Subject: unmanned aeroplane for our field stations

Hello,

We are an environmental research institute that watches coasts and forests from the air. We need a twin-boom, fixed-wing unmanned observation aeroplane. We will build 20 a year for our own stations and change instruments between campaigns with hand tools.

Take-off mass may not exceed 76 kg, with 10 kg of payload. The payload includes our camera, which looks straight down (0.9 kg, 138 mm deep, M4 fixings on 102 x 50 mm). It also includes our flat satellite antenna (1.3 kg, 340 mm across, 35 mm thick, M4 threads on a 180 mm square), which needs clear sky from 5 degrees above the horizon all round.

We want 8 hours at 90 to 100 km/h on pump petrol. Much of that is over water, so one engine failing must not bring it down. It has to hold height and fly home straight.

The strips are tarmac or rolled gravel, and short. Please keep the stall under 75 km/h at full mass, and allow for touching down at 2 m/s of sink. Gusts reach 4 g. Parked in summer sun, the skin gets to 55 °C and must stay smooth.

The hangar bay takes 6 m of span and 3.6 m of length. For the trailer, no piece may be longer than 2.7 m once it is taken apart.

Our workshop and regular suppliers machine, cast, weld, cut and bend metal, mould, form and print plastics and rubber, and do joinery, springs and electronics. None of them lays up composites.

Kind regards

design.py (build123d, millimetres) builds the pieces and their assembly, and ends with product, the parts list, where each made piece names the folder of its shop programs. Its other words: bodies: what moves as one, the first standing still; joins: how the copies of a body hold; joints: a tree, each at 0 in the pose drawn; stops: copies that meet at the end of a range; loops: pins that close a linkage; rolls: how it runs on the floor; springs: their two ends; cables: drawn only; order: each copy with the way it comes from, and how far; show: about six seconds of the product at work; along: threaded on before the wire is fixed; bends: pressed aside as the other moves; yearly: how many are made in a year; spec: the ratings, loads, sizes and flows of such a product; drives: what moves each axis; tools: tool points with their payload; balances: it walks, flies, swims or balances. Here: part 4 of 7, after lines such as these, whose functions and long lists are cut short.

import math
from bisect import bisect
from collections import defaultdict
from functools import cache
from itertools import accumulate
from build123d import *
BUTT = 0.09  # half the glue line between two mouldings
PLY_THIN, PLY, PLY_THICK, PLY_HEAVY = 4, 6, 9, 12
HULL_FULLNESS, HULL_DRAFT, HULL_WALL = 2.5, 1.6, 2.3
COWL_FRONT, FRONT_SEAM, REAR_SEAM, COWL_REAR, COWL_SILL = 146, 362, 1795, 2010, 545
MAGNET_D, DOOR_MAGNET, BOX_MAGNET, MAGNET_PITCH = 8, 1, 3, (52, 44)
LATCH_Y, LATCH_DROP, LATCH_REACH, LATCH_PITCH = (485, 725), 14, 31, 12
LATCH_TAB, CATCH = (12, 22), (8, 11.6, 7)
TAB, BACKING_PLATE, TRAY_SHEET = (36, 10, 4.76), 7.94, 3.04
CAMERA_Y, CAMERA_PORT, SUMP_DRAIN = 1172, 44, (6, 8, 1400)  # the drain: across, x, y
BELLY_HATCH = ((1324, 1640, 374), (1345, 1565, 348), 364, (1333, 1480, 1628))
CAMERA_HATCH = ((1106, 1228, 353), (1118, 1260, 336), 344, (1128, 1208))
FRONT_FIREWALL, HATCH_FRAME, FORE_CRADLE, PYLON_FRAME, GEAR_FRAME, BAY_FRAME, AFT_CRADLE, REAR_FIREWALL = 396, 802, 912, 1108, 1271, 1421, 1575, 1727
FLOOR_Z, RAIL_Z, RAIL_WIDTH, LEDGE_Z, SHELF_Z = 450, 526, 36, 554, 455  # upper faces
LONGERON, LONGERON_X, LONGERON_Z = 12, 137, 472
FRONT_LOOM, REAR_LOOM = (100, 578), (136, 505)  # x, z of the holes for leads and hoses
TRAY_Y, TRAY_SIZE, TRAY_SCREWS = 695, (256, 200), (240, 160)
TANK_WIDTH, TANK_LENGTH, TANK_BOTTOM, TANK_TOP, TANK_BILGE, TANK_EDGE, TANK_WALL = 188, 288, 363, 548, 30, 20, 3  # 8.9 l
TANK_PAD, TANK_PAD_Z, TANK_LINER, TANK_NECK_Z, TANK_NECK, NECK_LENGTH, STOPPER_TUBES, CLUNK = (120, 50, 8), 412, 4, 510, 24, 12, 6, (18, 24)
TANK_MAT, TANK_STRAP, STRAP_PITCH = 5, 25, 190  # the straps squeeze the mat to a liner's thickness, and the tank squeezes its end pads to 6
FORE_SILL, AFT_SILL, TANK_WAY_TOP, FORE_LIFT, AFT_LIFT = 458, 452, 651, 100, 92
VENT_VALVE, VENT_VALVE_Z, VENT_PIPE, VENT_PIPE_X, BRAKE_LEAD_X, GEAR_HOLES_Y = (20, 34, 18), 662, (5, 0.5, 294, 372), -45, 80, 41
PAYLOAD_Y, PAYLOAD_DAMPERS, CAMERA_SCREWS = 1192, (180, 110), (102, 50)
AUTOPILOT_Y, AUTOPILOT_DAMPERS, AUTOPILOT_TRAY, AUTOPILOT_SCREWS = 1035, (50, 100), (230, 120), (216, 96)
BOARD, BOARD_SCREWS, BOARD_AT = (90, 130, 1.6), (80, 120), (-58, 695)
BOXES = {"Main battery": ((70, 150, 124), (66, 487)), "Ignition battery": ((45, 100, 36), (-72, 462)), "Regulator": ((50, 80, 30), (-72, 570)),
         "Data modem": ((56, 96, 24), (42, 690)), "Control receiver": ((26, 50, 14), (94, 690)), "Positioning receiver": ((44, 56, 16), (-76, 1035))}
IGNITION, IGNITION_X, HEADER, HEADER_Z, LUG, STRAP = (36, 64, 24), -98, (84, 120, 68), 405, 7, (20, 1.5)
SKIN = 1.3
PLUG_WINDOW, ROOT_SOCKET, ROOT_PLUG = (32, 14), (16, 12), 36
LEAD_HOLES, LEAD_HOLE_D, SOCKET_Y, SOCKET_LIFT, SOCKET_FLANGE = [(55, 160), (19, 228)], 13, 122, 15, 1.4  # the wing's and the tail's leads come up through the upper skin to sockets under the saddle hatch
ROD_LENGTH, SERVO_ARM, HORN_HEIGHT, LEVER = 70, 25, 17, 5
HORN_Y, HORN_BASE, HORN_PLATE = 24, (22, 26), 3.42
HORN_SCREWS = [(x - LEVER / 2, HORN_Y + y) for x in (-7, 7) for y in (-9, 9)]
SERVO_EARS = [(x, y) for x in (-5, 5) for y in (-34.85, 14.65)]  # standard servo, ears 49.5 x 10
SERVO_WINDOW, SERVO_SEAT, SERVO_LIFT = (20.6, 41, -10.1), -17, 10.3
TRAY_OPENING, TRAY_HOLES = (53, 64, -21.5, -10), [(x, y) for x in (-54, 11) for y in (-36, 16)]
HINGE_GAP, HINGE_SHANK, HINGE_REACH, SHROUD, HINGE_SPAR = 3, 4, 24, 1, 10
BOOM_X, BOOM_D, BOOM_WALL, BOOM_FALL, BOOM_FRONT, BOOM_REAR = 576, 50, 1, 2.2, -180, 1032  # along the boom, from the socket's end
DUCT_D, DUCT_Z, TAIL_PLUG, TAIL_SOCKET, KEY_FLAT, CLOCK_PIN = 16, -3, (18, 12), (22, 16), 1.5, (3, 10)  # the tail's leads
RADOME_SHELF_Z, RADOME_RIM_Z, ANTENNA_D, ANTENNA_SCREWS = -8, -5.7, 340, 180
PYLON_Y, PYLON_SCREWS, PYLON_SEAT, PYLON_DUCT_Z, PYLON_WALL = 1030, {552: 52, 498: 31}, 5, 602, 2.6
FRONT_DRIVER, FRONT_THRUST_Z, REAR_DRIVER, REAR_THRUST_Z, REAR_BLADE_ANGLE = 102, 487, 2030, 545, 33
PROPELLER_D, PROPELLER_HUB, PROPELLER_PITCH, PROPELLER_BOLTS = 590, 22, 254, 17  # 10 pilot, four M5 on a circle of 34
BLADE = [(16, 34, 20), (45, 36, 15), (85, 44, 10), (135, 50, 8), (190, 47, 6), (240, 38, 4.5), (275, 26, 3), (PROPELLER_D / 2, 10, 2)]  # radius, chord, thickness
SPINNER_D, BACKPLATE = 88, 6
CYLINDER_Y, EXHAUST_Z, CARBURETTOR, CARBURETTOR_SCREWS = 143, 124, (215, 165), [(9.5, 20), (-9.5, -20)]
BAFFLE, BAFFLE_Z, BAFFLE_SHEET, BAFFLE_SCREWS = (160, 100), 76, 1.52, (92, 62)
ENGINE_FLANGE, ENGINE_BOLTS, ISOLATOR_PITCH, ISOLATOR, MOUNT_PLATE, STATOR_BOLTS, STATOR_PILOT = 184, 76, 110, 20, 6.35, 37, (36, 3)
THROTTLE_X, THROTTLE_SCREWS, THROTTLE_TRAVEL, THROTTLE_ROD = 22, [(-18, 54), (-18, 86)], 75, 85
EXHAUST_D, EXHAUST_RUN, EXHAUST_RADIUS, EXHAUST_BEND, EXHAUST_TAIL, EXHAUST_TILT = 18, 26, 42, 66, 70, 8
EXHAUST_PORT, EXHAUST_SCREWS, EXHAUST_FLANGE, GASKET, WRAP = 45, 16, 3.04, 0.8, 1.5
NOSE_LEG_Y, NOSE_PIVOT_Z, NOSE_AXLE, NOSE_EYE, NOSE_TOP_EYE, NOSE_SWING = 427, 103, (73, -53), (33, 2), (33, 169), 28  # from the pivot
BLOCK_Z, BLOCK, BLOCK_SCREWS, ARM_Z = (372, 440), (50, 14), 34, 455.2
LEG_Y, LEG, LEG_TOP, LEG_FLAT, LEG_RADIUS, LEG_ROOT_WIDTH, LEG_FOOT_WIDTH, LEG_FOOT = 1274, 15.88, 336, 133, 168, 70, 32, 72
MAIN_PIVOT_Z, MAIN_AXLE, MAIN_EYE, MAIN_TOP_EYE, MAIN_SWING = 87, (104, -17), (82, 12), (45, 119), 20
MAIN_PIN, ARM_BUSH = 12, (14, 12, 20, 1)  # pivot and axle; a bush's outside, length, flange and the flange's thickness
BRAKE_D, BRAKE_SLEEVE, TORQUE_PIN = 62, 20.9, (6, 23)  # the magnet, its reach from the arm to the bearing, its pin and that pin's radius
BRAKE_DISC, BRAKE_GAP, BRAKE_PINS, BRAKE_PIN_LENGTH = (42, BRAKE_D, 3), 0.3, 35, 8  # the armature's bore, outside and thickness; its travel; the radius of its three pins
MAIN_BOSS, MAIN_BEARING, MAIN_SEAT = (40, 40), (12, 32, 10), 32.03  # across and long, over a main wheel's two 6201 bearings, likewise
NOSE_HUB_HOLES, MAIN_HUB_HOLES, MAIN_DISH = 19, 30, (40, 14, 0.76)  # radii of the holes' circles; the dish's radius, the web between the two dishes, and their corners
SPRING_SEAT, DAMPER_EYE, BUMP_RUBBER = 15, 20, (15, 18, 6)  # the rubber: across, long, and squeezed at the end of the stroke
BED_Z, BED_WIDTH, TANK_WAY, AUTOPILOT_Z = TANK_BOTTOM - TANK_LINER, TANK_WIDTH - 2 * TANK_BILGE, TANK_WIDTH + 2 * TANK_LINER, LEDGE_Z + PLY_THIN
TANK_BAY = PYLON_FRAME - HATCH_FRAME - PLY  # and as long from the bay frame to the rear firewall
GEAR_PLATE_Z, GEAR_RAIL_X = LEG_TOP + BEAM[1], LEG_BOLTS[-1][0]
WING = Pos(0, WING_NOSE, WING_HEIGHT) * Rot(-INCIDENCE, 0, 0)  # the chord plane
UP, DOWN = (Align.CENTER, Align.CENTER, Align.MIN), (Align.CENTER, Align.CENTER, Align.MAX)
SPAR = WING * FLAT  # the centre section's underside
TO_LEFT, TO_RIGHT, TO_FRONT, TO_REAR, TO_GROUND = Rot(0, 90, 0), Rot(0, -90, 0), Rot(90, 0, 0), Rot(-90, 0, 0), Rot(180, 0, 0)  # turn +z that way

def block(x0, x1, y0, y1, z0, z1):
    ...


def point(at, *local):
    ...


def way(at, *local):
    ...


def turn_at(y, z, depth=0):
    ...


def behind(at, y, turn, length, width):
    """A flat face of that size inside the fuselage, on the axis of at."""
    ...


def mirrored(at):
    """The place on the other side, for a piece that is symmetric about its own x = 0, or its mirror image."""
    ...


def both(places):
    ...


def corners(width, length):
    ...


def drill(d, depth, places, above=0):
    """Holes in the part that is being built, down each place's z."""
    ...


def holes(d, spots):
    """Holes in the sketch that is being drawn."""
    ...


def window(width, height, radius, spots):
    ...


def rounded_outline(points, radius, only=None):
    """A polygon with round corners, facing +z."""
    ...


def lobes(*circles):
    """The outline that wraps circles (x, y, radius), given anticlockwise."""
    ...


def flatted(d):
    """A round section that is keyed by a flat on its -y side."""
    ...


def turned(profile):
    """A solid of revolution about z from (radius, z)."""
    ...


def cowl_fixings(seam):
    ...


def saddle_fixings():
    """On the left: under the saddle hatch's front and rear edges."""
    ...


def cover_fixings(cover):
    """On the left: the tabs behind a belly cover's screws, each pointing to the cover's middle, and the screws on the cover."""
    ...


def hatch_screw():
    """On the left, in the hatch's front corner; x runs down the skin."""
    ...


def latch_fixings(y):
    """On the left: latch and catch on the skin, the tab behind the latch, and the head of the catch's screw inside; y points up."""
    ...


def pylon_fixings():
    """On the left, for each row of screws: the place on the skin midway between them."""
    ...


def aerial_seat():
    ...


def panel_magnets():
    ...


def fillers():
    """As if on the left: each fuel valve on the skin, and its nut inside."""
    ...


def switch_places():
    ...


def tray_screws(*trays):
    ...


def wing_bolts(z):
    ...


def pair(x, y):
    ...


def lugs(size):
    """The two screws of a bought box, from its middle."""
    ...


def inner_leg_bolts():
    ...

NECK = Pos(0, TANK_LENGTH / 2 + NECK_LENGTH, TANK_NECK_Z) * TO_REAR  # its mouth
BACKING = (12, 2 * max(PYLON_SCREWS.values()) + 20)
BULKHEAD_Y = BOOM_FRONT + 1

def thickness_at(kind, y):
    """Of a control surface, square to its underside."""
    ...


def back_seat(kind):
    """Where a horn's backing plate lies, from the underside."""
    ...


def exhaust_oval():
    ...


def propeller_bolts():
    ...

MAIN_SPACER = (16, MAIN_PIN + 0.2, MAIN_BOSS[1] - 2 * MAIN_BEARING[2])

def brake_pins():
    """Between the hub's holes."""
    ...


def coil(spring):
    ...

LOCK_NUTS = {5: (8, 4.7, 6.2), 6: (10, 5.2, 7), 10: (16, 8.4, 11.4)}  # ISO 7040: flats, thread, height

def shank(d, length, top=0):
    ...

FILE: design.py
def make_tapping_screw():
    with BuildPart() as screw:
        add(turned([(0, -9.5), (1.45, -7.5), (1.45, 0), (2.75, 0), (2.75, 1.4), (1.8, 2.4), (0, 2.4)]))
        with BuildSketch(Plane.XY.offset(2.4)):
            Rectangle(2.8, 0.7)
            Rectangle(0.7, 2.8)
        extrude(amount=-1.4, mode=Mode.SUBTRACT)
    return screw.part


def make_ring(bore, outside, height, foot=0):
    """Washers, inserts, spring pins and the rings of a bearing."""
    return turned([(bore / 2, foot), (outside / 2, foot), (outside / 2, foot + height), (bore / 2, foot + height)])


def make_hexagon(d, flats, height):
    with BuildPart() as nut:
        with BuildSketch():
            RegularPolygon(flats / 2, 6, major_radius=False)
            holes(d, [(0, 0)])
        extrude(amount=height)
    return nut.part


def make_lock_nut(d):
    flats, thread, height = LOCK_NUTS[d]
    with BuildPart() as nut:
        add(make_hexagon(d, flats, thread))
        add(turned([(d / 2, thread), (0.47 * flats, thread), (0.4 * flats, height), (d / 2, height)]))
    return nut.part


def make_tee_nut(d, flange, barrel, plate, height):
    return turned([(d / 2, plate - height), (barrel / 2, plate - height), (barrel / 2, 0), (flange / 2, 0), (flange / 2, plate), (d / 2, plate)])


def make_magnet(height):
    with BuildPart() as magnet:
        Cylinder(MAGNET_D / 2, height, align=UP)
    return magnet.part


def make_dowel(d, length):
    return turned([(0, 0), (0.4 * d, 0), (d / 2, 0.1 * d), (d / 2, length - 0.1 * d), (0.4 * d, length), (0, length)])


def make_grommet(size):
    """From the panel's outer face."""
    hole, bore, flange, panel = size
    with BuildPart() as grommet:
        with Locations((0, 0, 1), (0, 0, -panel - 1)):
            Cylinder(flange / 2, 2)
        fillet(grommet.edges().filter_by(GeomType.CIRCLE), 0.8)
        Cylinder(hole / 2, panel, align=DOWN)
        drill(bore, panel + 2, [Location()], 2)
    return grommet.part


def make_buffer(size, d, depth):
    return turned([(0, depth), (d / 2, depth), (d / 2, 0), (size / 2, 0), (size / 2, size), (d / 2, size), (d / 2, size - depth), (0, size - depth)])


def make_engine_isolator():
    """Its stud screws into the firewall from the engine's side."""
    return turned([*shank(6, 10), (ISOLATOR / 2, 0), (ISOLATOR / 2, ISOLATOR), (3, ISOLATOR), (3, ISOLATOR - 7), (0, ISOLATOR - 7)])


def make_flanged_bush():
    return turned([(8, -1), (12, -1), (12, 0), (9, 0), (9, 11), (8, 11)])


def make_servo():
    """From the face of its arm."""
    middle = SERVO_WINDOW[2]
    with BuildPart() as case:
        with BuildSketch(Plane.XY.offset(SERVO_SEAT + 10)):
            with Locations((0, middle)):
                RectangleRounded(20, 40.4, 1.5)
        extrude(amount=-36.7)
        with BuildSketch(Plane.XY.offset(SERVO_SEAT)):
            with Locations((0, middle)):
                RectangleRounded(18, 54.5, 1)
            holes(4, SERVO_EARS)
        extrude(amount=2.5)
        drill(6.06, 8, [Pos(0, 0, SERVO_SEAT + 10)])
    return case.part


def make_lever(shaft, reach):
    """A servo's or a throttle's arm along y, on its shaft."""
    with BuildPart() as arm:
        with BuildSketch():
            add(lobes((0, 0, 6), (0, SERVO_ARM, 4)))
            holes(3, [(0, SERVO_ARM)])
        extrude(amount=-LEVER)
        Cylinder(shaft / 2, reach, align=DOWN)
    return arm.part


def make_push_rod(length):
    with BuildPart() as rod:
        with Locations(*(Pos(0, y, 3) for y in (0, length))):
            Cylinder(4, 5.8)
        with Locations(Pos(0, length / 2, 3) * TO_REAR):
            Cylinder(1.5, length)
        with Locations(*(Pos(0, y, 3) * TO_REAR for y in (8, length - 8))):
            Cylinder(2.4, 14)
        drill(4.1, 7, [Pos(0, y, 6.5) for y in (0, length)])
    return rod.part


def make_horn():
    """From the hinge line, on the underside of its surface."""
    with BuildPart() as horn:
        with BuildSketch():
            with Locations((0, HORN_Y)):
                RectangleRounded(*HORN_BASE, 3)
            holes(3.2, [(x + LEVER / 2, y) for x, y in HORN_SCREWS])
        extrude(amount=-2)
        with BuildSketch(Plane.YZ.offset(-LEVER / 2)):
            add(lobes((0, -HORN_HEIGHT, 4), (HORN_Y + 9, -2, 1.5), (HORN_Y - 9, -2, 1.5)))
            holes(3, [(0, -HORN_HEIGHT)])
        extrude(amount=LEVER)
    return horn.part


def hinge_leaf():
    """A shank along y with a round knuckle on the x axis."""
    with BuildPart() as leaf:
        with Locations(Pos(0, -2, 0) * TO_REAR):
            Cylinder(HINGE_SHANK / 2, HINGE_REACH + 2, align=UP)
        with BuildSketch(Plane.YZ):
            with Locations((HINGE_REACH / 2, 0)):
                RectangleRounded(HINGE_REACH + 3.8, 3.8, 1.89)
        extrude(amount=3, both=True, mode=Mode.INTERSECT)
    return leaf.part


def make_hinge_fork():
    with BuildPart() as fork:
        add(hinge_leaf())
        Box(1.6, 5.2, 6, mode=Mode.SUBTRACT)
        Cylinder(0.75, 2, rotation=(0, 90, 0))
    return fork.part


def make_hinge_tongue():
    with BuildPart() as leaf:
        add(hinge_leaf())
        with Locations(*pair(1.75, 0)):
            Box(2, 5.2, 6, mode=Mode.SUBTRACT)
        Cylinder(0.78, 4, rotation=(0, 90, 0), mode=Mode.SUBTRACT)
    return leaf.part


def make_box(size, lugged=False):
    """A unit in a case, with its socket at the rear."""
    width, length, height = size
    with BuildPart() as case:
        with BuildSketch():
            RectangleRounded(width, length, 4)
        extrude(amount=height)
        chamfer(case.edges().group_by(Axis.Z)[-1], 1.5)
        with Locations((0, length / 4, height)):
            Box(16, 9, 8)
        if lugged:
            with BuildSketch():
                SlotOverall(length + 4 * LUG, 2 * LUG, rotation=90)
                holes(3.2, lugs(size))
            extrude(amount=2)
    return case.part


HEADER_BARBS = [Pos(HEADER[0] / 2, y, HEADER[2] / 2) * TO_LEFT for y in (-45, -15, 15, 45)]
VENT_BARBS = [Pos(-VENT_VALVE[0] / 2, y, VENT_VALVE[2] / 2) * TO_RIGHT for y in (-11, 0, 11)]


def barbed_box(size, barbs):
    with BuildPart() as case:
        add(make_box(size, True))
        with Locations(*barbs):
            Cylinder(2, 8, align=UP)
    return case.part


def make_header_tank():
    return barbed_box(HEADER, HEADER_BARBS)


def make_vent_valve():
    return barbed_box(VENT_VALVE, VENT_BARBS)

def make_clunk():
    """The weighted filter on the end of a pick-up hose."""
    d, length = CLUNK
    return turned([(0, -length / 2), (d / 2 - 2, -length / 2), (d / 2, 2 - length / 2), (d / 2, length / 2 - 2), (d / 2 - 2, length / 2), (2, length / 2), (2, length / 2 + 8), (0, length / 2 + 8)])


def make_strap(size):
    """Round a battery and the floor under it."""
    width, _, height = size
    with BuildPart() as strap:
        with BuildSketch(Plane.XZ.offset(-STRAP[0] / 2)):
            with Locations((0, (height - PLY) / 2)):
                RectangleRounded(width + 2 * STRAP[1], height + PLY + 2 * STRAP[1], STRAP[1])
                Rectangle(width, height + PLY, mode=Mode.SUBTRACT)
        extrude(amount=STRAP[0])
    return strap.part


def make_tank_strap():
    """Round a tank and its bed."""
    def loop(gap):
        half, low, high, edge = BED_WIDTH / 2, TANK_BOTTOM + TANK_BILGE, TANK_TOP - TANK_BILGE, 0.3
        side = [(half, BED_Z - PLY + edge, edge + gap), (half, low, TANK_BILGE + gap), (half, high, TANK_BILGE + gap)]
        return lobes(*side, *((-x, z, r) for x, z, r in side[::-1]))
    with BuildPart() as strap:
        with BuildSketch(Plane.XZ.offset(-TANK_STRAP / 2)):
            add(loop(STRAP[1]))
            add(loop(0), mode=Mode.SUBTRACT)
        extrude(amount=TANK_STRAP)
    return strap.part


def make_autopilot():
    with BuildPart() as case:
        with BuildSketch():
            RectangleRounded(AUTOPILOT_DAMPERS[0] + 16, AUTOPILOT_DAMPERS[1] + 16, 6)
            holes(4.5, corners(*AUTOPILOT_DAMPERS))
        extrude(amount=3)
        add(make_box((60, 82, 28)))
    return case.part


CAMERA_FLANGE = 4


def make_camera():
    """It hangs under the payload tray by its flange, and comes out through the belly."""
    with BuildPart() as camera:
        with BuildSketch():
            RectangleRounded(CAMERA_SCREWS[0] + 10, 70, 6)
            holes(4.5, corners(*CAMERA_SCREWS))
        extrude(amount=-CAMERA_FLANGE)
        with BuildSketch():
            RectangleRounded(90, 70, 8)
        extrude(amount=-88)
        add(turned([(0, -88), (19, -88), (19, -110), (21, -112), (21, -138), (18, -138), (17, -134), (0, -135)]))
    return camera.part


def make_antenna():
    with BuildPart() as antenna:
        add(turned([(0, 0), (ANTENNA_D / 2, 0), (ANTENNA_D / 2, 22), (ANTENNA_D / 2 - 30, 35), (0, 35)]))
        drill(4, 9, [Pos(x, y, 0) * TO_GROUND for x, y in corners(ANTENNA_SCREWS, ANTENNA_SCREWS)])
    return antenna.part


def make_aerial():
    return turned([(0, -7), (3, -7), (3, 0), (4.5, 0), (4.5, 6), (2.5, 12), (2, 58), (0, 59)])


def make_probe():
    """From the leading edge, forward."""
    return turned([(0, -25), (2, -25), (2, -5), (4.4, -5), (4.4, 5), (6, 6), (6, 13), (3, 17), (1, 17), (1, 12), (0, 12)])


def make_lamp():
    return turned([(0, -8), (3, -8), (3, 0), (4.5, 0), (4.5, 4), (3, 7.5), (0, 9)])


def make_switch():
    with BuildPart() as switch:
        add(block(-11, 11, -6.5, 6.5, -13, -3))
        add(block(-8, 8, -0.4, 0.4, -18, -13))
        add(turned([(0, -3), (3, -3), (3, 5), (1.3, 5), (1.6, 13.4), (0, 14.7)]))
    return switch.part


def make_wing_connector(plug):
    """From the flange's face on its rib."""
    width, height = PLUG_WINDOW
    with BuildPart() as body:
        with BuildSketch(Plane.XY):
            RectangleRounded(width + 12, height + 6, 3)
        extrude(amount=-4)
        with BuildSketch():
            RectangleRounded(width - 0.5, height - 0.5, 2)
        extrude(amount=PLY + 3)
        with BuildSketch(Plane.XY.offset(PLY + 3)):
            Trapezoid(width - 6 - 0.3 * plug, height - 5 - 0.3 * plug, 80)
        extrude(amount=9 if plug else -9, mode=Mode.ADD if plug else Mode.SUBTRACT)
    return body.part


def make_tail_socket():
    """From its mouth."""
    d, length = TAIL_SOCKET
    with BuildPart() as socket:
        extrude(flatted(d - 0.2), amount=-length)
        extrude(flatted(14.6), amount=-10, mode=Mode.SUBTRACT)
        Cone(6, 8.6, 2.6, align=DOWN, mode=Mode.SUBTRACT)
    return socket.part


def make_tail_plug():
    """From its flange's front face."""
    d, length = TAIL_PLUG
    with BuildPart() as plug:
        extrude(flatted(14), amount=-9.5)
        chamfer(plug.edges().group_by(Axis.Z)[0], 1)
        extrude(flatted(d), amount=length)
        Cylinder(d / 2 + 1.5, BULKHEAD_Y - BOOM_FRONT, align=UP)
    return plug.part


def make_root_socket():
    """Its flange lies behind the bracket's wall."""
    (d, length), seat = ROOT_SOCKET, -SOCKET_FLANGE
    return turned([(0, -length), (d / 2 - 1, -length), (d / 2 - 1, seat - 2), (d / 2 + 3, seat - 2), (d / 2 + 3, seat), (d / 2, seat), (d / 2, length), (0, length)])


def make_root_plug():
    d, length = ROOT_SOCKET
    return turned([(0, length), (d / 2, length), (d / 2, 3), (d / 2 + 2, 3), (d / 2 + 2, length + 5), (d / 2 - 0.5, length + 6), (d / 2 - 1.5, ROOT_PLUG), (0, ROOT_PLUG)])


FILLER_BARB = 26


def make_fuel_valve():
    """The bowser's probe opens it."""
    return turned([(0, -FILLER_BARB), (2, -FILLER_BARB), (2, -16), (5, -16), (5, 0), (7, 0), (7, 1), (6, 2), (2.5, 2), (2.5, -4), (0, -4)])


STOPPER_REACH = (-20, 14)  # its tubes' ends


def make_stopper():
    """Expands in the tank's neck; the lower tube feeds, the upper one vents."""
    inside, outside = STOPPER_REACH
    with BuildPart() as stopper:
        add(turned([(0, -NECK_LENGTH), (TANK_NECK / 2, -NECK_LENGTH), (TANK_NECK / 2, 0), (16, 0), (16, 4), (0, 4)]))
        with Locations(*((0, side * STOPPER_TUBES, inside) for side in (-1, 1))):
            Cylinder(2, outside - inside, align=UP)
    return stopper.part


def make_latch():
    """Its loop reaches up over the catch."""
    with BuildPart() as latch:
        with BuildSketch():
            RectangleRounded(12, 22, 2)
            holes(3.4, [(0, side * LATCH_PITCH / 2) for side in (-1, 1)])
        extrude(amount=1.5)
        with Locations(*pair(5, 0)):
            Box(2, 20, 6, align=UP)
        with BuildSketch(Plane.XY.offset(2)):
            with Locations((0, LATCH_REACH - 12)):
                RectangleRounded(14, 28, 3)
            window(10, 30, 1, [(0, LATCH_REACH - 15)])
        extrude(amount=2)
        with Locations((0, 0, 6)):
            Box(12, 3.5, 1.2, align=DOWN)
    return latch.part


def make_catch():
    with BuildPart() as catch:
        with BuildSketch():
            RectangleRounded(*CATCH[:2], 2)
        extrude(amount=CATCH[2])
        drill(3, 6, [TO_GROUND])
    return catch.part


CRANK_D, CRANK_END, ROTOR_Y, STATOR_FLANGE = 20, 250, 226, 5
INTAKE_FACE, CRANKCASE_END, CARBURETTOR_FLANGE = CARBURETTOR[0] - 20, ENGINE_FLANGE + STATOR_PILOT[1], 5
PORT = Pos(EXHAUST_PORT, CYLINDER_Y, EXHAUST_Z) * TO_LEFT
ROTOR_SCREW = Pos(0, CRANK_END - 8, 11)


def along_y(profile):
    """A solid of revolution about the crankshaft from (radius, y)."""
    return TO_REAR * turned(profile)


def stator_screws(y):
    return [Rot(0, turn, 0) * Pos(0, y, -STATOR_BOLTS) * TO_REAR for turn in (-120, 0, 120)]


def carburettor_screws(y):
    return [Pos(x, y, CARBURETTOR[1] + z) * TO_REAR for x, z in CARBURETTOR_SCREWS]


def carburettor_oval():
    first, second = CARBURETTOR_SCREWS
    return lobes((*first, 5), (0, 0, 13), (*second, 5), (0, 0, 13))


def exhaust_screws(lift=0):
    return [PORT * Pos(x, y, lift) for x, y in pair(EXHAUST_SCREWS, 0)]


def baffle_screws(lift=0):
    return [Pos(x, CYLINDER_Y + y, BAFFLE_Z + lift) for x, y in corners(*BAFFLE_SCREWS)]


def make_engine():
    with BuildPart() as engine:
        add(along_y([(0, 48), (21, 48), (23, 70), (29, 104), (38, 112), (38, ENGINE_FLANGE), (STATOR_PILOT[0] / 2, ENGINE_FLANGE),
                     (STATOR_PILOT[0] / 2, CRANKCASE_END - 0.5), (STATOR_PILOT[0] / 2 - 0.5, CRANKCASE_END), (0, CRANKCASE_END)]))
        with BuildSketch(Plane.XZ.offset(-ENGINE_FLANGE)):
            RectangleRounded(ENGINE_BOLTS + 16, ENGINE_BOLTS + 16, 8)
            holes(5.5, corners(ENGINE_BOLTS, ENGINE_BOLTS))
        extrude(amount=8)
        with Locations((0, CYLINDER_Y, 0)):
            Cylinder(26, 130, align=UP)
        for z in range(52, 110, 7):  # cooling fins
            with BuildSketch(Plane.XY.offset(z)):
                with Locations((0, CYLINDER_Y)):
                    RectangleRounded(*((76, 76, 16) if z < 85 else (66, 66, 28)))
            extrude(amount=2.5)
        with BuildSketch(Plane.XY.offset(110)):  # head
            with Locations((0, CYLINDER_Y - 3)):
                RectangleRounded(60, 72, 18)
        extrude(amount=44)
        for z in (126, 134, 142):
            with BuildSketch(Plane.XY.offset(z)):
                with Locations((0, CYLINDER_Y - 3)):
                    RectangleRounded(70, 80, 22)
            extrude(amount=2.5)
        with BuildSketch(Plane.XY.offset(154)):  # rocker covers
            with Locations(*pair(15, CYLINDER_Y - 12)):
                SlotOverall(58, 22, rotation=90)
        extrude(amount=17, taper=8)
        with Locations(*((x, y, 171) for x in (-15, 15) for y in (CYLINDER_Y - 28, CYLINDER_Y + 4))):
            Cylinder(3.5, 6, align=UP)
        with Locations(*pair(12, CYLINDER_Y - 42)):  # push rod tubes
            Cylinder(4.5, 156, align=UP)
        add(block(-13, 13, CYLINDER_Y + 26, INTAKE_FACE, 132, CARBURETTOR[1] + 14))  # inlet
        add(block(34, 41, CYLINDER_Y - 14, CARBURETTOR[0] + 2, 139, 151))  # head steady
        with BuildSketch(Plane.XZ.offset(-INTAKE_FACE)):
            add(Pos(0, CARBURETTOR[1]) * carburettor_oval())
        extrude(amount=10)
        with BuildSketch(PORT):
            add(exhaust_oval())
        extrude(amount=-EXHAUST_PORT)
        with Locations(*((0, CYLINDER_Y + side * BAFFLE_SCREWS[1] / 2, BAFFLE_Z) for side in (-1, 1))):  # lugs for the baffle
            Box(BAFFLE_SCREWS[0] + 10, 10, 8, align=DOWN)
        with Locations(spark_plug()):
            Cylinder(7, 24, align=DOWN)
            Cylinder(3, 14, align=UP)
        drill(EXHAUST_D - 2, 14, [PORT])
        for depth, places in engine_threads():
            drill(4, depth, places)
        drill(16, 9, [Pos(0, INTAKE_FACE, CARBURETTOR[1]) * TO_REAR])
        drill(CRANK_D + 0.06, CRANKCASE_END, [Pos(0, CRANKCASE_END, 0) * TO_REAR])
    return engine.part


def spark_plug():
    return Pos(-34, CYLINDER_Y - 28, 148) * Rot(0, 0, 35) * Rot(0, -70, 0)


def engine_threads():
    """Depth and places of the M4 holes."""
    return [(10, exhaust_screws()), (8, baffle_screws()), (9, carburettor_screws(INTAKE_FACE)), (8, stator_screws(ENGINE_FLANGE))]


def make_plug_cap():
    return turned([(3, 0), (7.5, 0), (7.5, 14), (5, 18), (5, 36), (0, 36), (0, 14.5), (3, 14.5)])


def make_crankshaft():
    """With propeller driver, flywheel and the flat for the generator."""
    with BuildPart() as crank:
        add(along_y([(0, -32), (4.98, -32), (4.98, 0), (25, 0), (25, 22), (42, 24), (44, 28), (44, 44), (16, 47.9), (CRANK_D / 2, 47.9), (CRANK_D / 2, CRANKCASE_END + 0.1),
                     (13, CRANKCASE_END + 0.1), (13, CRANKCASE_END + 4), (8, CRANKCASE_END + 4), (8, ROTOR_Y), (5.99, ROTOR_Y), (5.99, CRANK_END - 1), (5, CRANK_END), (0, CRANK_END)]))
        add(block(-8, 8, ROTOR_Y + 8, CRANK_END, 5, 8), mode=Mode.SUBTRACT)
        drill(5, 21, [Pos(x, 0, z) * TO_FRONT for x, z in propeller_bolts()])
        drill(9, 10, [Rot(0, turn, 0) * Pos(34, 22, 0) * TO_FRONT for turn in range(30, 360, 60)])
    return crank.part


def make_carburettor():
    """From its throttle shaft. A spigot with an O-ring centres it in the inlet, and the two screws clock it."""
    with BuildPart() as body:
        add(along_y([(0, -26), (7.4, -26), (7.95, -25.4), (7.95, -20), (12, -20), (12, 20), (15, 28), (13, 28), (9, 18), (0, 18)]))
        with BuildSketch(Plane.XZ.offset(20)):
            add(carburettor_oval())
            holes(4.5, CARBURETTOR_SCREWS)
        extrude(amount=-CARBURETTOR_FLANGE)
        Box(2 * (THROTTLE_X - LEVER - 1), 26, 26)
        with Locations((-5, 2, 13)):
            Cylinder(10, 9, align=UP)
        with Locations(Pos(-5, 2, 17.5) * TO_REAR):  # fuel inlet
            Cylinder(2, 17, align=UP)
        drill(5.06, 20, [Pos(THROTTLE_X - LEVER - 1, 0, 0) * TO_LEFT])
    return body.part


def make_generator_stator():
    """It sits on the crankcase's spigot, which is bored in line with the main bearings."""
    pilot, rim, face = STATOR_PILOT[0] / 2 + 0.01, STATOR_BOLTS + 5, ENGINE_FLANGE + STATOR_FLANGE
    with BuildPart() as stator:
        add(along_y([(pilot, ENGINE_FLANGE), (rim, ENGINE_FLANGE), (rim, face), (25, face), (25, ROTOR_Y - 1), (14, ROTOR_Y - 1), (14, CRANKCASE_END + 0.5), (pilot, CRANKCASE_END + 0.5)]))
        drill(4.5, STATOR_FLANGE, stator_screws(face))
    return stator.part


def make_generator_rotor():
    mouth = ROTOR_Y - 30
    with BuildPart() as rotor:
        add(along_y([(6, ROTOR_Y), (25.5, ROTOR_Y), (25.5, mouth), (32, mouth), (32, ROTOR_Y + 3), (11, ROTOR_Y + 6), (11, CRANK_END), (6, CRANK_END)]))
        drill(4, 7, [ROTOR_SCREW], 1)
    return rotor.part


def make_propeller(hand):
    """About the middle of its hub, with the blades along x; hand -1 pushes."""
    with BuildPart() as blade:
        for radius, chord, thickness in BLADE:
            pitch = min(math.degrees(math.atan(PROPELLER_PITCH / (2 * math.pi * radius))), 0.42 * radius - 6)
            with BuildSketch(Plane.YZ.offset(radius)):
                with BuildLine():
                    for bulge in (-0.6 * hand, 0.4 * hand):
                        ThreePointArc([tuple(point(Rot(0, 0, -hand * pitch), *spot, 0))[:2] for spot in ((0, -chord / 2), (bulge * thickness, 0), (0, chord / 2))])
                make_face()
        loft()
    with BuildPart() as propeller:
        Cylinder(25, PROPELLER_HUB, rotation=(90, 0, 0))
        add(blade.part)
        add(Rot(0, 180, 0) * blade.part)
        for side in (-1, 1):  # the hub's faces are planed
            with Locations(Pos(0, side * PROPELLER_HUB / 2, 0) * Rot(-90 * side, 0, 0)):
                Cylinder(SPINNER_D / 2 + 0.5 if side * hand > 0 else 26, 10, align=UP, mode=Mode.SUBTRACT)
        drill(10, 30, [Pos(0, -15, 0) * TO_FRONT])
        drill(5.3, 30, [Pos(x, -15, z) * TO_FRONT for x, z in propeller_bolts()])
    return propeller.part


def spinner_screws():
    return [Rot(0, turn, 0) * Pos(0, -BACKPLATE / 2 - 0.5, SPINNER_D / 2 - 0.15) for turn in (-35, 145)]


def make_spinner():
    with BuildPart() as cone:
        with BuildSketch():
            with BuildLine():
                radius, tip = SPINNER_D / 2, -FRONT_DRIVER
                outer = Spline((0.8, tip), (0.4 * radius, 0.78 * tip), (0.78 * radius, 0.47 * tip), (radius, -10), tangents=[(0.85, 1), (0, 1)])
                inner = Spline((0, tip + 3), (0.4 * radius - 1.8, 0.78 * tip), (0.78 * radius - 1.8, 0.47 * tip), (radius - 2.4, -10), tangents=[(0.85, 1), (0, 1)])
                Polyline(outer @ 1, (radius, 2), (radius - 2.4, 2), inner @ 1)
                Polyline(outer @ 0, (0, tip), inner @ 0)
            make_face()
        revolve(axis=Axis.Y)
        with BuildSketch(Plane.YZ):
            RectangleRounded(2 * (BACKPLATE + PROPELLER_HUB + 3), 39, 10)
        extrude(amount=50, both=True, mode=Mode.SUBTRACT)
        with Locations(*spinner_screws()):
            CounterSinkHole(1.7, 3.4, 3, 90)
    return cone.part


def make_backplate():
    with BuildPart() as plate:
        add(along_y([(5, -BACKPLATE), (SPINNER_D / 2 - 2.45, -BACKPLATE), (SPINNER_D / 2 - 2.45, 0), (5, 0)]))
        drill(5.5, 8, [Pos(x, 1, z) * TO_REAR for x, z in propeller_bolts()])
        drill(3, 10, spinner_screws())
    return plate.part


def make_tyre(wheel):
    outside, width, rim, _ = wheel
    with BuildPart() as tyre:
        with BuildSketch(Plane.XZ):
            add(rounded_outline([(rim / 2 + 0.05, -width / 2), (outside / 2, -width / 2), (outside / 2, width / 2), (rim / 2 + 0.05, width / 2)], 0.4 * width, (1, 2)))
        revolve(axis=Axis.Z)
    return tyre.part


BRAKE_SEAT = BRAKE_SLEEVE + (MAIN_BOSS[1] - MAIN_DISH[1]) / 2  # from the arm to the hub's web, on which the armature rests


def make_brake_magnet():
    """A ring round the hub's boss. Its sleeve is clamped on the axle, and its pin stands in the trailing arm."""
    face, bore, ring, back = BRAKE_SEAT - BRAKE_DISC[2] - BRAKE_GAP, MAIN_SPACER[1] / 2, BRAKE_DISC[0] / 2, BRAKE_SLEEVE - 4
    with BuildPart() as magnet:
        add(turned([(bore, 0), (9, 0), (9, back), (BRAKE_D / 2, back), (BRAKE_D / 2, face), (ring, face), (ring, back + 3), (9, back + 3), (9, BRAKE_SLEEVE), (bore, BRAKE_SLEEVE)]))
        with Locations((0, -TORQUE_PIN[1], back)):
            Cylinder(TORQUE_PIN[0] / 2 - 0.05, back + 10, align=DOWN)
    return magnet.part


def make_brake_disc():
    """The armature: it slides on three pins in the hub, and their springs hold it off the magnet."""
    with BuildPart() as disc:
        with BuildSketch():
            Circle(BRAKE_D / 2)
            with PolarLocations(BRAKE_PINS - 4, 3, 90):
                SlotOverall(17, 9)
            holes(BRAKE_DISC[0], [(0, 0)])
            holes(4.2, brake_pins())
        extrude(amount=BRAKE_DISC[2])
    return disc.part


BRAKE_SPRING = (5.4, 0.5, BRAKE_PIN_LENGTH - BRAKE_DISC[2], 7, 4)


def make_brake_spring():
    return coil(BRAKE_SPRING)


def make_arm_bush():
    """From under its flange."""
    (outside, length, flange, lip), bore = ARM_BUSH, MAIN_PIN / 2 + 0.02
    return turned([(bore, -lip), (flange / 2, -lip), (flange / 2, 0), (outside / 2, 0), (outside / 2, length - lip), (bore, length - lip)])


def make_lead_clip():
    with BuildPart() as clip:
        add(block(-11, 11, 0, 6, -4, 4))
        drill(3.6, 24, [Pos(12, 3, 0) * TO_LEFT])
    return clip.part


def damper_sizes(eye, top_eye, swing):
    """Length between the eyes, and stroke."""
    length = math.dist(eye, top_eye)
    return length, length - math.dist(tuple(point(Rot(swing, 0, 0), 0, *eye))[1:], top_eye)


def damper_mouth(damper):
    _, length, squeeze = BUMP_RUBBER
    return round(DAMPER_EYE + length - squeeze + damper[1])


NOSE_DAMPER, MAIN_DAMPER = damper_sizes(NOSE_EYE, NOSE_TOP_EYE, NOSE_SWING), damper_sizes(MAIN_EYE, MAIN_TOP_EYE, MAIN_SWING)
# The ends of each eye, from the damper's middle: the nose's upper one, a main damper's lower and upper ones
NOSE_TOP_BOSS, MAIN_LOW_BOSS, MAIN_TOP_BOSS = (-4.9, 6.9), (-13.5, 13.5), (-7.5, 7.5)
RESERVOIR_Z = 142


def eye(outside, bore, start, end, z=0):
    """An eye on the x axis of the part that is being built."""
    with Locations(Pos(start, 0, z) * TO_LEFT):
        Cylinder(outside / 2, end - start, align=UP)
    drill(bore, 60, [Pos(30, 0, z) * TO_LEFT])


def make_damper_body(damper, spring, pin, boss):
    """From the lower eye, at full stretch."""
    (length, stroke), (outside, wire, fitted) = damper, spring[:3]
    seat, barrel, mouth = SPRING_SEAT + fitted, outside / 2 - wire - 0.5, damper_mouth(damper)
    floor = mouth + 4
    with BuildPart() as body:
        add(turned([(3.03, mouth), (barrel, mouth), (barrel, seat), (outside / 2, seat), (outside / 2, seat + 4), (9, seat + 4), (9, length - 12), (4.5, length - 9),
                    (4.5, length), (0, length), (0, floor + 5 + stroke), (5.05, floor + 5 + stroke), (5.05, floor), (3.03, floor)]))
        eye(pin + 7, pin + 0.1, *boss, length)
        if length > RESERVOIR_Z + 20:
            drill(6, 9, [Pos(0, 9, RESERVOIR_Z) * TO_REAR])
    return body.part


def make_damper_rod(damper):
    floor = damper_mouth(damper) + 4
    return turned([(0, 10), (3, 10), (3, floor), (5, floor), (5, floor + 5), (0, floor + 5)])


def make_damper_eye(spring, pin, boss):
    outside, wire = spring[:2]
    with BuildPart() as end:
        add(turned([(0, 0), (4.5, 0), (4.5, SPRING_SEAT - 3), (outside / 2, SPRING_SEAT - 3), (outside / 2, SPRING_SEAT), (outside / 2 - wire - 0.3, SPRING_SEAT),
                    (outside / 2 - wire - 0.3, DAMPER_EYE), (3, DAMPER_EYE), (3, 9), (0, 9)]))
        eye(pin + 5, pin + 0.1, *boss)
    return end.part


def make_reservoir():
    with BuildPart() as can:
        with Locations((0, 21, RESERVOIR_Z + 10)):
            Cylinder(9, 64, align=DOWN)
        chamfer(can.edges().filter_by(GeomType.CIRCLE), 2)
        add(Pos(0, 0, RESERVOIR_Z) * along_y([(0, 2), (3, 2), (3, 9), (5, 9), (5, 16), (0, 16)]))
    return can.part


# ---------------------------------------------------------------- Where everything goes, and in which order

# Screws that clamp metal to metal and have no lock nut go in with medium threadlocker. None comes near a plastic shell, which it would craze:
# the panel screws there lock by a nylon patch, and bear on a captive nylon washer
PLACES, BODIES = defaultdict(list), defaultdict(list)
GROUPS, JOINS, JOINTS, LOOPS, STOPS, SPRINGS, BENDS, DRIVES = ([] for _ in range(8))
LEFT, RIGHT, AFT, AHEAD, ABOVE, BELOW = (Vector(v) for v in ((1, 0, 0), (-1, 0, 0), (0, 1, 0), (0, -1, 0), (0, 0, 1), (0, 0, -1)))
ORIGIN, HALF_TURN, FLIPPED = Location(), Rot(0, 0, 180), Rot(0, 180, 0)


def listed(vector):
    return [round(c, 5) for c in vector]


def out(at):
    return way(at, 0, 0, 1)


class Bench:
    """A group as it is put together. Places are given for the left side; a right bench mirrors them. {} in a name stands for the side."""

    def __init__(self, name, side="left", body="airframe"):
        self.side, self.name, self.body, self.steps = side, name.format(side), body, []

    def group(self, name, body=None):
        return Bench(name, self.side, body or self.body)

    def at(self, vector):
        return listed(Vector(-vector.X, vector.Y, vector.Z) if self.side == "right" else vector)

    def copy(self, piece, at, body=None, turn=ORIGIN, **joins):
        """turn: what makes a mirror image of a piece that isn't symmetric about its own x = 0."""
        piece = piece.format(self.side)
        PLACES[piece].append(mirrored(at) * turn if self.side == "right" else at)
        name = f"{piece}-{len(PLACES[piece])}"
        BODIES[(body or self.body).format(self.side)].append(name)
        self.join(name, **joins)
        return name

    def join(self, name, **joins):
        JOINS.extend([name, other, how] for how, others in joins.items() for other in ([others] if isinstance(others, str) else others))

    def step(self, names, source, travel):
        self.steps.append({"put": names, "from": self.at(source), "travel": travel} if self.steps else {"put": names})

    def put(self, piece, at, source=None, travel=30, **more):
        name = self.copy(piece, at, **more)
        self.step([name], source or out(at), travel)
        return name

    def screw(self, piece, places, travel=20, **more):
        """Fasteners that go in down their own axes."""
        names = [self.copy(piece, at, **more) for at in places]
        for source in {tuple(listed(out(at))): 0 for at in places}:
            self.step([name for name, at in zip(names, places) if tuple(listed(out(at))) == source], Vector(source), travel)
        return names

    def take(self, group, source, travel):
        GROUPS.append({"group": group.name, "steps": group.steps})
        self.step(["@" + group.name], source, travel)

    def lead(self, group, moves):
        """A group that goes in round corners; the moves lead from its place outward."""
        GROUPS.append({"group": group.name, "steps": group.steps})
        self.steps.append({"put": ["@" + group.name], "path": [self.at(move) for move in moves]})

    def joint(self, name, on, at, travel=None, kind="hinge"):
        """About, or along, the x axis of at; the body that moves has the joint's name."""
        name, at = name.format(self.side), mirrored(at) if self.side == "right" else at
        axis = way(at, 1, 0, 0) * (-1 if kind == "slide" and self.side == "right" else 1)
        JOINTS.append({"name": name, "type": kind, "on": on.format(self.side), "moves": name, "at": listed(at.position), "axis": listed(axis), **({"range": list(travel)} if travel else {})})

    def loop(self, first, second, at):
        LOOPS.append({"between": [first.format(self.side), second.format(self.side)], "at": self.at(at.position), "axis": self.at(way(at, 1, 0, 0))})


def servo(bench, axis, seat, pin, screws="Tapping screw", length=ROD_LENGTH, hand=1, rated=3.2, speed=300):
    """Screws a servo down, and returns the step that links its arm to the pin of a horn or lever."""
    far = point(seat.inverse(), *pin)
    reach = math.hypot(far.X, far.Y)
    turn = math.degrees(math.atan2(far.Y, far.X) - hand * math.acos((SERVO_ARM ** 2 + reach ** 2 - length ** 2) / (2 * SERVO_ARM * reach)))
    near = point(Rot(0, 0, turn), SERVO_ARM, 0, 0)
    rod = seat * Pos(near) * Rot(0, 0, math.degrees(math.atan2(far.Y - near.Y, far.X - near.X)) - 90)
    unit = [bench.copy("Servo", seat), bench.copy("Servo arm", seat * Rot(0, 0, turn - 90), axis + " servo")]
    bench.step(unit, out(seat) if abs(out(seat).X) < 0.9 or length != ROD_LENGTH else -way(seat, 1, 0, 0), 50)
    bench.screw(screws, [seat * Pos(x, y, SERVO_SEAT + 2.5) for x, y in SERVO_EARS], 12)
    DRIVES.append({"joint": axis.format(bench.side), "by": unit, "rated": rated, "peak": round(1.25 * rated, 1), "speed": speed})

    def link(later):
        piece, source, travel = ("Push rod", out(rod), 10) if length == ROD_LENGTH else ("Throttle rod", way(rod, 0, 1, 0), length + 20)
        later.put(piece, rod, source, travel, body=axis + " rod")
        for body, at in ((axis + " servo", rod), (axis, rod * Pos(0, length, 0))):
            later.screw("Rod pin", [at], 15, body=body)
        later.joint(axis + " servo", "airframe", seat * TO_RIGHT)
        later.joint(axis + " rod", axis + " servo", rod * Pos(0, 0, 3) * TO_RIGHT)
        later.loop(axis + " rod", axis, rod * Pos(0, length, 3) * TO_RIGHT)
    return link


def surface(bench, piece, axis, line, underside, hinges, horn_x, spar, travel, dips=(0, 0), turn=ORIGIN):
    """Hinges a control surface to its spar."""
    part = bench.group(axis, axis)
    blade = part.put(piece, line, turn=turn)
    for x in hinges:
        moving = line * Pos(x, 0, 0) * Rot(-dips[1], 0, 0)
        part.step([part.copy("Hinge fork", line * Pos(x, 0, 0) * Rot(dips[0], 0, 0) * HALF_TURN, "airframe", glue=spar), part.copy("Hinge tongue", moving, glue=blade)],
                  way(moving, 0, -1, 0), HINGE_REACH)
    base = line * underside * Pos(horn_x, 0, 0)
    kind = piece.split()[0]
    part.put("Horn", base * Pos(-LEVER / 2, 0, 0), -out(base), 10, glue=blade)
    part.put(kind + " horn plate", base * back_seat(kind), travel=10, glue=blade)
    for x, y in HORN_SCREWS:
        length = next(length for length in (16, 20, 25) if length > thickness_at(kind, y) + HORN_PLATE + 1)
        part.screw(f"Button screw M3x{length}", [base * Pos(x, y, -2) * TO_GROUND], length + 5)
    bench.take(part, way(line * Rot(dips[0], 0, 0), 0, 1, 0), 30)
    bench.joint(axis, "airframe", line * Pos(hinges[1], 0, 0), travel)
    return point(base, 0, 0, -HORN_HEIGHT)


def doubler(bench, tray, skin):
    bench.put("Tray doubler", tray * Pos(*TRAY_OPENING[2:], SKIN + BUTT), glue=skin)


def servo_tray(bench, axis, tray, pin, **rating):
    lid = bench.group(axis + " servo tray")
    lid.put("Servo tray {}", tray)
    link = servo(lid, axis, tray * Pos(0, 0, SERVO_LIFT) * TO_LEFT, pin, **rating)
    bench.take(lid, -out(tray), 35)
    bench.screw("Tapping screw", tray_screws(tray), 12)
    link(bench)


def box(bench, piece, z, **joins):
    return bench.put(piece, Pos(*BOXES[piece][1], z), travel=220 if bench.name == "aircraft" else 30, **joins)


def box_screws(bench, at, size):
    bench.screw("Tapping screw", [at * Pos(x, y, 2) for x, y in lugs(size)], 12)


ENGINES = {"front": Pos(0, FRONT_DRIVER, FRONT_THRUST_Z), "rear": Pos(0, REAR_DRIVER, REAR_THRUST_Z) * HALF_TURN}
FIREWALL_FACE = FRONT_FIREWALL - FRONT_DRIVER


def ignition_seat(end):
    return ENGINES[end] * Pos(IGNITION_X, FIREWALL_FACE, 0) * TO_FRONT


def firewall(end, y):
    bench, engine = Bench(end + " firewall"), ENGINES[end]
    wall = bench.put(end.capitalize() + " firewall", Pos(0, y, 0))
    spots = [engine * Pos(x, FIREWALL_FACE, z) for x, z in corners(ISOLATOR_PITCH, ISOLATOR_PITCH)]
    bench.screw("Tee nut M6x9", [at * Pos(0, PLY_THICK, 0) * TO_REAR for at in spots], 12, press=wall)
    bench.screw("Engine isolator", [at * TO_FRONT for at in spots])
    for x, z in pair(*(FRONT_LOOM if end == "front" else REAR_LOOM)):
        bench.put(end.capitalize() + " grommet", Pos(x, y, z) * TO_FRONT, travel=15, snap=wall)
    bench.put("Ignition unit", ignition_seat(end))
    box_screws(bench, ignition_seat(end), IGNITION)
    return bench, wall


CLUNK_SEAT = Pos(0, 0, TANK_BOTTOM + TANK_WALL + CLUNK[0] / 2) * TO_REAR


def tank(bench, name, at, way_out):
    """It goes into the closed fuselage, and comes out of it again, by the moves of way_out."""
    part = Bench(name)
    shell = part.put("Tank", at)
    part.steps.append({"put": [part.copy("Clunk", at * CLUNK_SEAT, rests=shell)], "path": [[0, 0, TANK_NECK_Z - CLUNK_SEAT.position.Z], listed(way(at, 0, TANK_LENGTH / 2 + 40, 0))]})
    part.put("Tank stopper", at * NECK, press=shell)
    bench.lead(part, way_out)
    for y in (-STRAP_PITCH / 2, STRAP_PITCH / 2):
        bench.steps.append({"put": [bench.copy("Tank strap", at * Pos(0, y, 0), tie=[shell, f"Tank bed-{len(PLACES['Tank'])}"])], "in_place": "threaded"})


FORE_TANK, AFT_TANK = Pos(0, (HATCH_FRAME + PLY + PYLON_FRAME) / 2, 0), Pos(0, (BAY_FRAME + PLY + REAR_FIREWALL) / 2, 0) * HALF_TURN
HEADER_SEAT, VENT_SEAT = Pos(0, BAY_FRAME, HEADER_Z) * TO_FRONT * Rot(0, 0, 90), Pos(0, PYLON_FRAME + PLY, VENT_VALVE_Z) * TO_REAR * Rot(0, 0, -90)
VENT_PIPE_FOOT = Pos(VENT_PIPE_X, LEG_Y + GEAR_HOLES_Y, VENT_PIPE[2])
AUTOPILOT = Pos(0, AUTOPILOT_Y, AUTOPILOT_Z + 15)


def pad(bench, frame, y, facing):
    bench.put("Tank pad", Pos(0, y, TANK_PAD_Z) * facing, glue=frame)


def skeleton(bench):
    """Frames and decks slide along the longerons from behind. Returns what the shells are bonded to."""
    front, wall = firewall("front", FRONT_FIREWALL)
    for z, facing in zip(BLOCK_Z, (ORIGIN, TO_GROUND)):
        housing, at = Bench(f"bearing block at {z}"), Pos(0, NOSE_LEG_Y, z)
        block_copy = housing.put("Bearing block", at)
        seat = at * Pos(0, 0, BLOCK[1] * (facing is TO_GROUND)) * facing
        housing.put("Stem bush", seat, -out(seat), press=block_copy)
        front.take(housing, AFT, 20)
        screws = both([Pos(BLOCK_SCREWS / 2, FRONT_FIREWALL, z + BLOCK[1] / 2) * TO_FRONT])
        front.screw("Washer M5", screws)
        front.screw("Cap screw M5x20", [at * Pos(0, 0, 1) for at in screws], 25)
    bench.take(front, AFT, 0)
    longerons = [bench.put("Longeron", Pos(side * LONGERON_X, 0, LONGERON_Z), LEFT * side, glue=wall) for side in (1, -1)]
    decks = [bench.put("Nose floor", Pos(0, 0, FLOOR_Z), AFT, 60, glue=wall)]
    for side, turn in ((1, ORIGIN), (-1, FLIPPED)):
        decks.append(bench.put("Rail", Pos(0, 0, RAIL_Z - PLY / 2) * turn, AFT, glue=wall))
        bench.screw("Tee nut M4", [Pos(x, TRAY_Y + y, RAIL_Z - PLY) * TO_GROUND for x, y in corners(*TRAY_SCREWS) if side * x > 0], 10, press=decks[-1])

    def frame(piece, y, *ahead, group=bench):
        return group.put(piece, Pos(0, y, 0), AFT, REAR_FIREWALL + 30 - y, glue=[*longerons, *ahead])

    def cradle(piece, y, at):
        frames.append(frame(piece, y))
        for turn in (ORIGIN, HALF_TURN):
            bench.put("Cradle liner", Pos(0, y + PLY / 2, 0) * turn, AFT, glue=frames[-1])
        bed = bench.put("Tank bed", at * Pos(0, 0, BED_Z), AFT, TANK_BAY, glue=frames[-2:])
        bench.put("Tank mat", at * Pos(0, 0, BED_Z), AFT, TANK_BAY, glue=bed)
        return bed
    frames = [wall, frame("Hatch frame", HATCH_FRAME, *decks)]
    pad(bench, frames[-1], HATCH_FRAME + PLY, TO_REAR)
    decks = [cradle("Fore cradle", FORE_CRADLE, FORE_TANK)]
    for side, turn in ((1, ORIGIN), (-1, FLIPPED)):
        decks.append(bench.put("Tray ledge", Pos(0, 0, LEDGE_Z - PLY / 2) * turn, AFT, glue=frames[-1]))
        bench.screw("Tee nut M4", [Pos(x, AUTOPILOT_Y + y, LEDGE_Z - PLY) * TO_GROUND for x, y in corners(*AUTOPILOT_SCREWS) if side * x > 0], 10, press=decks[-1])
    part = Bench("pylon frame")
    frames.append(frame("Pylon frame", PYLON_FRAME, *decks, group=part))
    pad(part, frames[-1], PYLON_FRAME, TO_FRONT)
    part.put("Vent valve", VENT_SEAT)
    box_screws(part, VENT_SEAT, VENT_VALVE)
    bench.take(part, AFT, 700)
    deck = Bench("payload shelf")
    shelf = deck.put("Payload shelf", Pos(0, 0, SHELF_Z), glue=frames[-1])
    spots = [Pos(x, PAYLOAD_Y + y, SHELF_Z) for x, y in corners(*PAYLOAD_DAMPERS)]
    deck.screw("Instrument damper", spots)
    deck.screw("Button screw M4x10", [at * Pos(0, 0, -PLY) * TO_GROUND for at in spots])
    bench.take(deck, AFT, 30)
    part = Bench("gear frame")
    frames.append(frame("Gear frame", GEAR_FRAME, shelf, group=part))
    rails = [part.put("Gear rail", Pos(x, y, GEAR_PLATE_Z), BELOW, 40, glue=frames[-2:]) for x, y in pair(GEAR_RAIL_X, LEG_Y)]
    plate = part.put("Gear plate", Pos(0, LEG_Y, GEAR_PLATE_Z), BELOW, glue=[frames[-1], *rails])
    part.screw("Tee nut M6", [Pos(x, LEG_Y + y, GEAR_PLATE_Z + PLY_HEAVY) for x, y in inner_leg_bolts()], 14, press=plate)
    part.put("Vent pipe", VENT_PIPE_FOOT, BELOW, glue=plate)
    bench.take(part, AFT, 550)
    part = Bench("bay frame")
    frames.append(frame("Bay frame", BAY_FRAME, *rails, group=part))
    part.put("Header tank", HEADER_SEAT)
    box_screws(part, HEADER_SEAT, HEADER)
    pad(part, frames[-1], BAY_FRAME + PLY, TO_REAR)
    bench.take(part, AFT, 450)
    bed = cradle("Aft cradle", AFT_CRADLE, AFT_TANK)
    deck = Bench("wing saddle")
    saddle = deck.put("Wing saddle", SPAR * Pos(0, 0, -BUTT), glue=frames[-3:])
    deck.screw("Tee nut M8", [WING * at * TO_GROUND for at in wing_bolts(-PLY_HEAVY - BUTT)], 14, press=saddle)
    bench.take(deck, ABOVE, 30)
    rear, wall = firewall("rear", REAR_FIREWALL)
    pad(rear, wall, REAR_FIREWALL, TO_FRONT)
    bench.join(wall, glue=[*longerons, bed])
    bench.take(rear, AFT, 30)
    return [*frames, wall, bench.put("Keel strip", ORIGIN, BELOW, glue=frames[1:3]), bench.put("Spine strip", ORIGIN, ABOVE, glue=frames[2])]

def shell(side, bonded):
    bench = Bench("{} shell", side)
    skin = bench.put("Fuselage {}", ORIGIN, glue=bonded)
    seams = [skin]
    for tab, _ in (*cowl_fixings(FRONT_SEAM), *cowl_fixings(REAR_SEAM), saddle_fixings()[0], *cover_fixings(CAMERA_HATCH), *cover_fixings(BELLY_HATCH)):
        bench.put("Fixing tab", tab, -out(tab), 10, glue=skin)
    nut = bench.group("{} hatch lug")
    lug = nut.put("Hatch lug {}", ORIGIN, glue=skin)
    nut.screw("Insert M4", [hatch_screw() * Pos(0, 0, -HULL_WALL - 0.6)], 12, press=lug)  # melted in
    bench.take(nut, -out(hatch_screw()), 20)
    for y in LATCH_Y:
        tab = latch_fixings(y)[2]
        bench.put("Latch tab", tab, -out(tab), 10, glue=skin)
    for z, at in pylon_fixings().items():
        bench.put("Pylon backing", behind(at, PYLON_Y, turn_at(PYLON_Y, z), *BACKING[::-1]), -out(at), 10, glue=skin)
    if side == "left":
        panel = Bench("switch box")
        housing = panel.put("Switch box", ORIGIN, glue=skin)
        panel.screw("Box magnet", [at * Pos(0, 0, -HULL_WALL - 0.2 - BOX_MAGNET) for at in panel_magnets()], 10, glue=housing)
        for at in switch_places():
            panel.put("Switch", at, RIGHT, 20)
        panel.screw("Switch nut", switch_places())
        bench.take(panel, RIGHT, 30)
        door = Bench("switch door", body="switch door")
        lid = door.put("Side panel", ORIGIN)
        door.screw("Door magnet", [at * Pos(0, 0, DOOR_MAGNET - HULL_WALL) * TO_GROUND for at in panel_magnets()], 10, glue=lid)
        bench.take(door, LEFT, 30)
        bench.joint("switch door", "airframe", Pos(panel_magnets()[0].position), (0, 30), "slide")
        JOINTS[-1]["loose"] = True  # it has no guide: magnets hold it, and it is picked off
        bench.put("Aerial", aerial_seat(), glue=skin)
        seams.append(bench.put("Rear keel strip", ORIGIN, ABOVE, 10, glue=skin))
    else:
        for piece, places in zip(("Fuel valve", "Valve nut"), zip(*fillers())):
            bench.screw(piece, places, 30)
    return bench, seams


def equipment(bench):
    tank(bench, "fore tank", FORE_TANK, [ABOVE * FORE_LIFT, AHEAD * (TANK_BAY + 2), ABOVE * 16, AHEAD * 28, ABOVE * 240])
    tank(bench, "aft tank", AFT_TANK, [ABOVE * AFT_LIFT, AHEAD * 26, ABOVE * 240])
    deck, seat = Bench("autopilot tray"), Pos(0, AUTOPILOT_Y, AUTOPILOT_Z)
    tray = deck.put("Autopilot tray", seat)
    spots = [seat * Pos(x, y, 0) for x, y in corners(*AUTOPILOT_DAMPERS)]
    deck.screw("Instrument damper", spots)
    deck.screw("Button screw M4x8", [at * Pos(0, 0, -PLY_THIN) * TO_GROUND for at in spots])
    deck.put("Autopilot", AUTOPILOT)
    deck.screw("Button screw M4x8", [at * Pos(0, 0, 18) for at in spots])
    box(deck, "Positioning receiver", AUTOPILOT_Z, glue=tray)  # on mounting tape
    bench.lead(deck, [ABOVE * 40, AFT * 9, ABOVE * 110])
    bench.screw("Button screw M4x12", [seat * Pos(x, y, 0) for x, y in corners(*AUTOPILOT_SCREWS)], 14)
    for piece in ("Main battery", "Ignition battery"):
        battery = box(bench, piece, FLOOR_Z)
        bench.steps.append({"put": [bench.copy(piece + " strap", Pos(*BOXES[piece][1], FLOOR_Z), tie=[battery, "Nose floor-1"])], "in_place": "threaded"})
    box(bench, "Regulator", FLOOR_Z)
    box_screws(bench, Pos(*BOXES["Regulator"][1], FLOOR_Z), BOXES["Regulator"][0])
    deck, top = Bench("equipment tray"), RAIL_Z + PLY_THIN
    tray = deck.put("Equipment tray", Pos(0, TRAY_Y, RAIL_Z))
    posts = [Pos(*BOARD_AT, top) * Pos(x, y, 0) for x, y in corners(*BOARD_SCREWS)]
    deck.screw("Board standoff", posts)
    deck.screw("Button screw M3x8", [at * Pos(0, 0, -PLY_THIN) * TO_GROUND for at in posts])
    deck.put("Distribution board", Pos(*BOARD_AT, top + 10))
    deck.screw("Button screw M3x6", [at * Pos(0, 0, 10 + BOARD[2]) for at in posts])
    for piece in ("Data modem", "Control receiver"):
        box(deck, piece, top, glue=tray)  # on mounting tape
    bench.take(deck, ABOVE, 180)
    bench.screw("Button screw M4x12", [Pos(x, TRAY_Y + y, top) for x, y in corners(*TRAY_SCREWS)], 14)
    seat = Pos(0, PAYLOAD_Y, SHELF_Z + 15)
    bench.steps.append({"put": [bench.copy("Payload tray", seat)], "path": [[0, 0, 140], [0, 12, 0], [0, 0, 100]]})  # round the vent valve
    bench.screw("Button screw M4x8", [seat * Pos(x, y, TRAY_SHEET) for x, y in corners(*PAYLOAD_DAMPERS)])


def belly(bench):
    """The camera goes in last, from below; the covers close it and the fuel bay."""
    seat = Pos(0, CAMERA_Y, SHELF_Z + 15)
    bench.put("Camera", seat, BELOW, 170)
    bench.screw("Button screw M4x8", [seat * Pos(x, y, -CAMERA_FLANGE) * TO_GROUND for x, y in corners(*CAMERA_SCREWS)], 160)
    for piece, cover in (("Camera hatch", CAMERA_HATCH), ("Belly hatch", BELLY_HATCH)):
        bench.put(piece, ORIGIN, BELOW, 60)
        bench.screw("Panel screw M4x10", both([screw for _, screw in cover_fixings(cover)]))
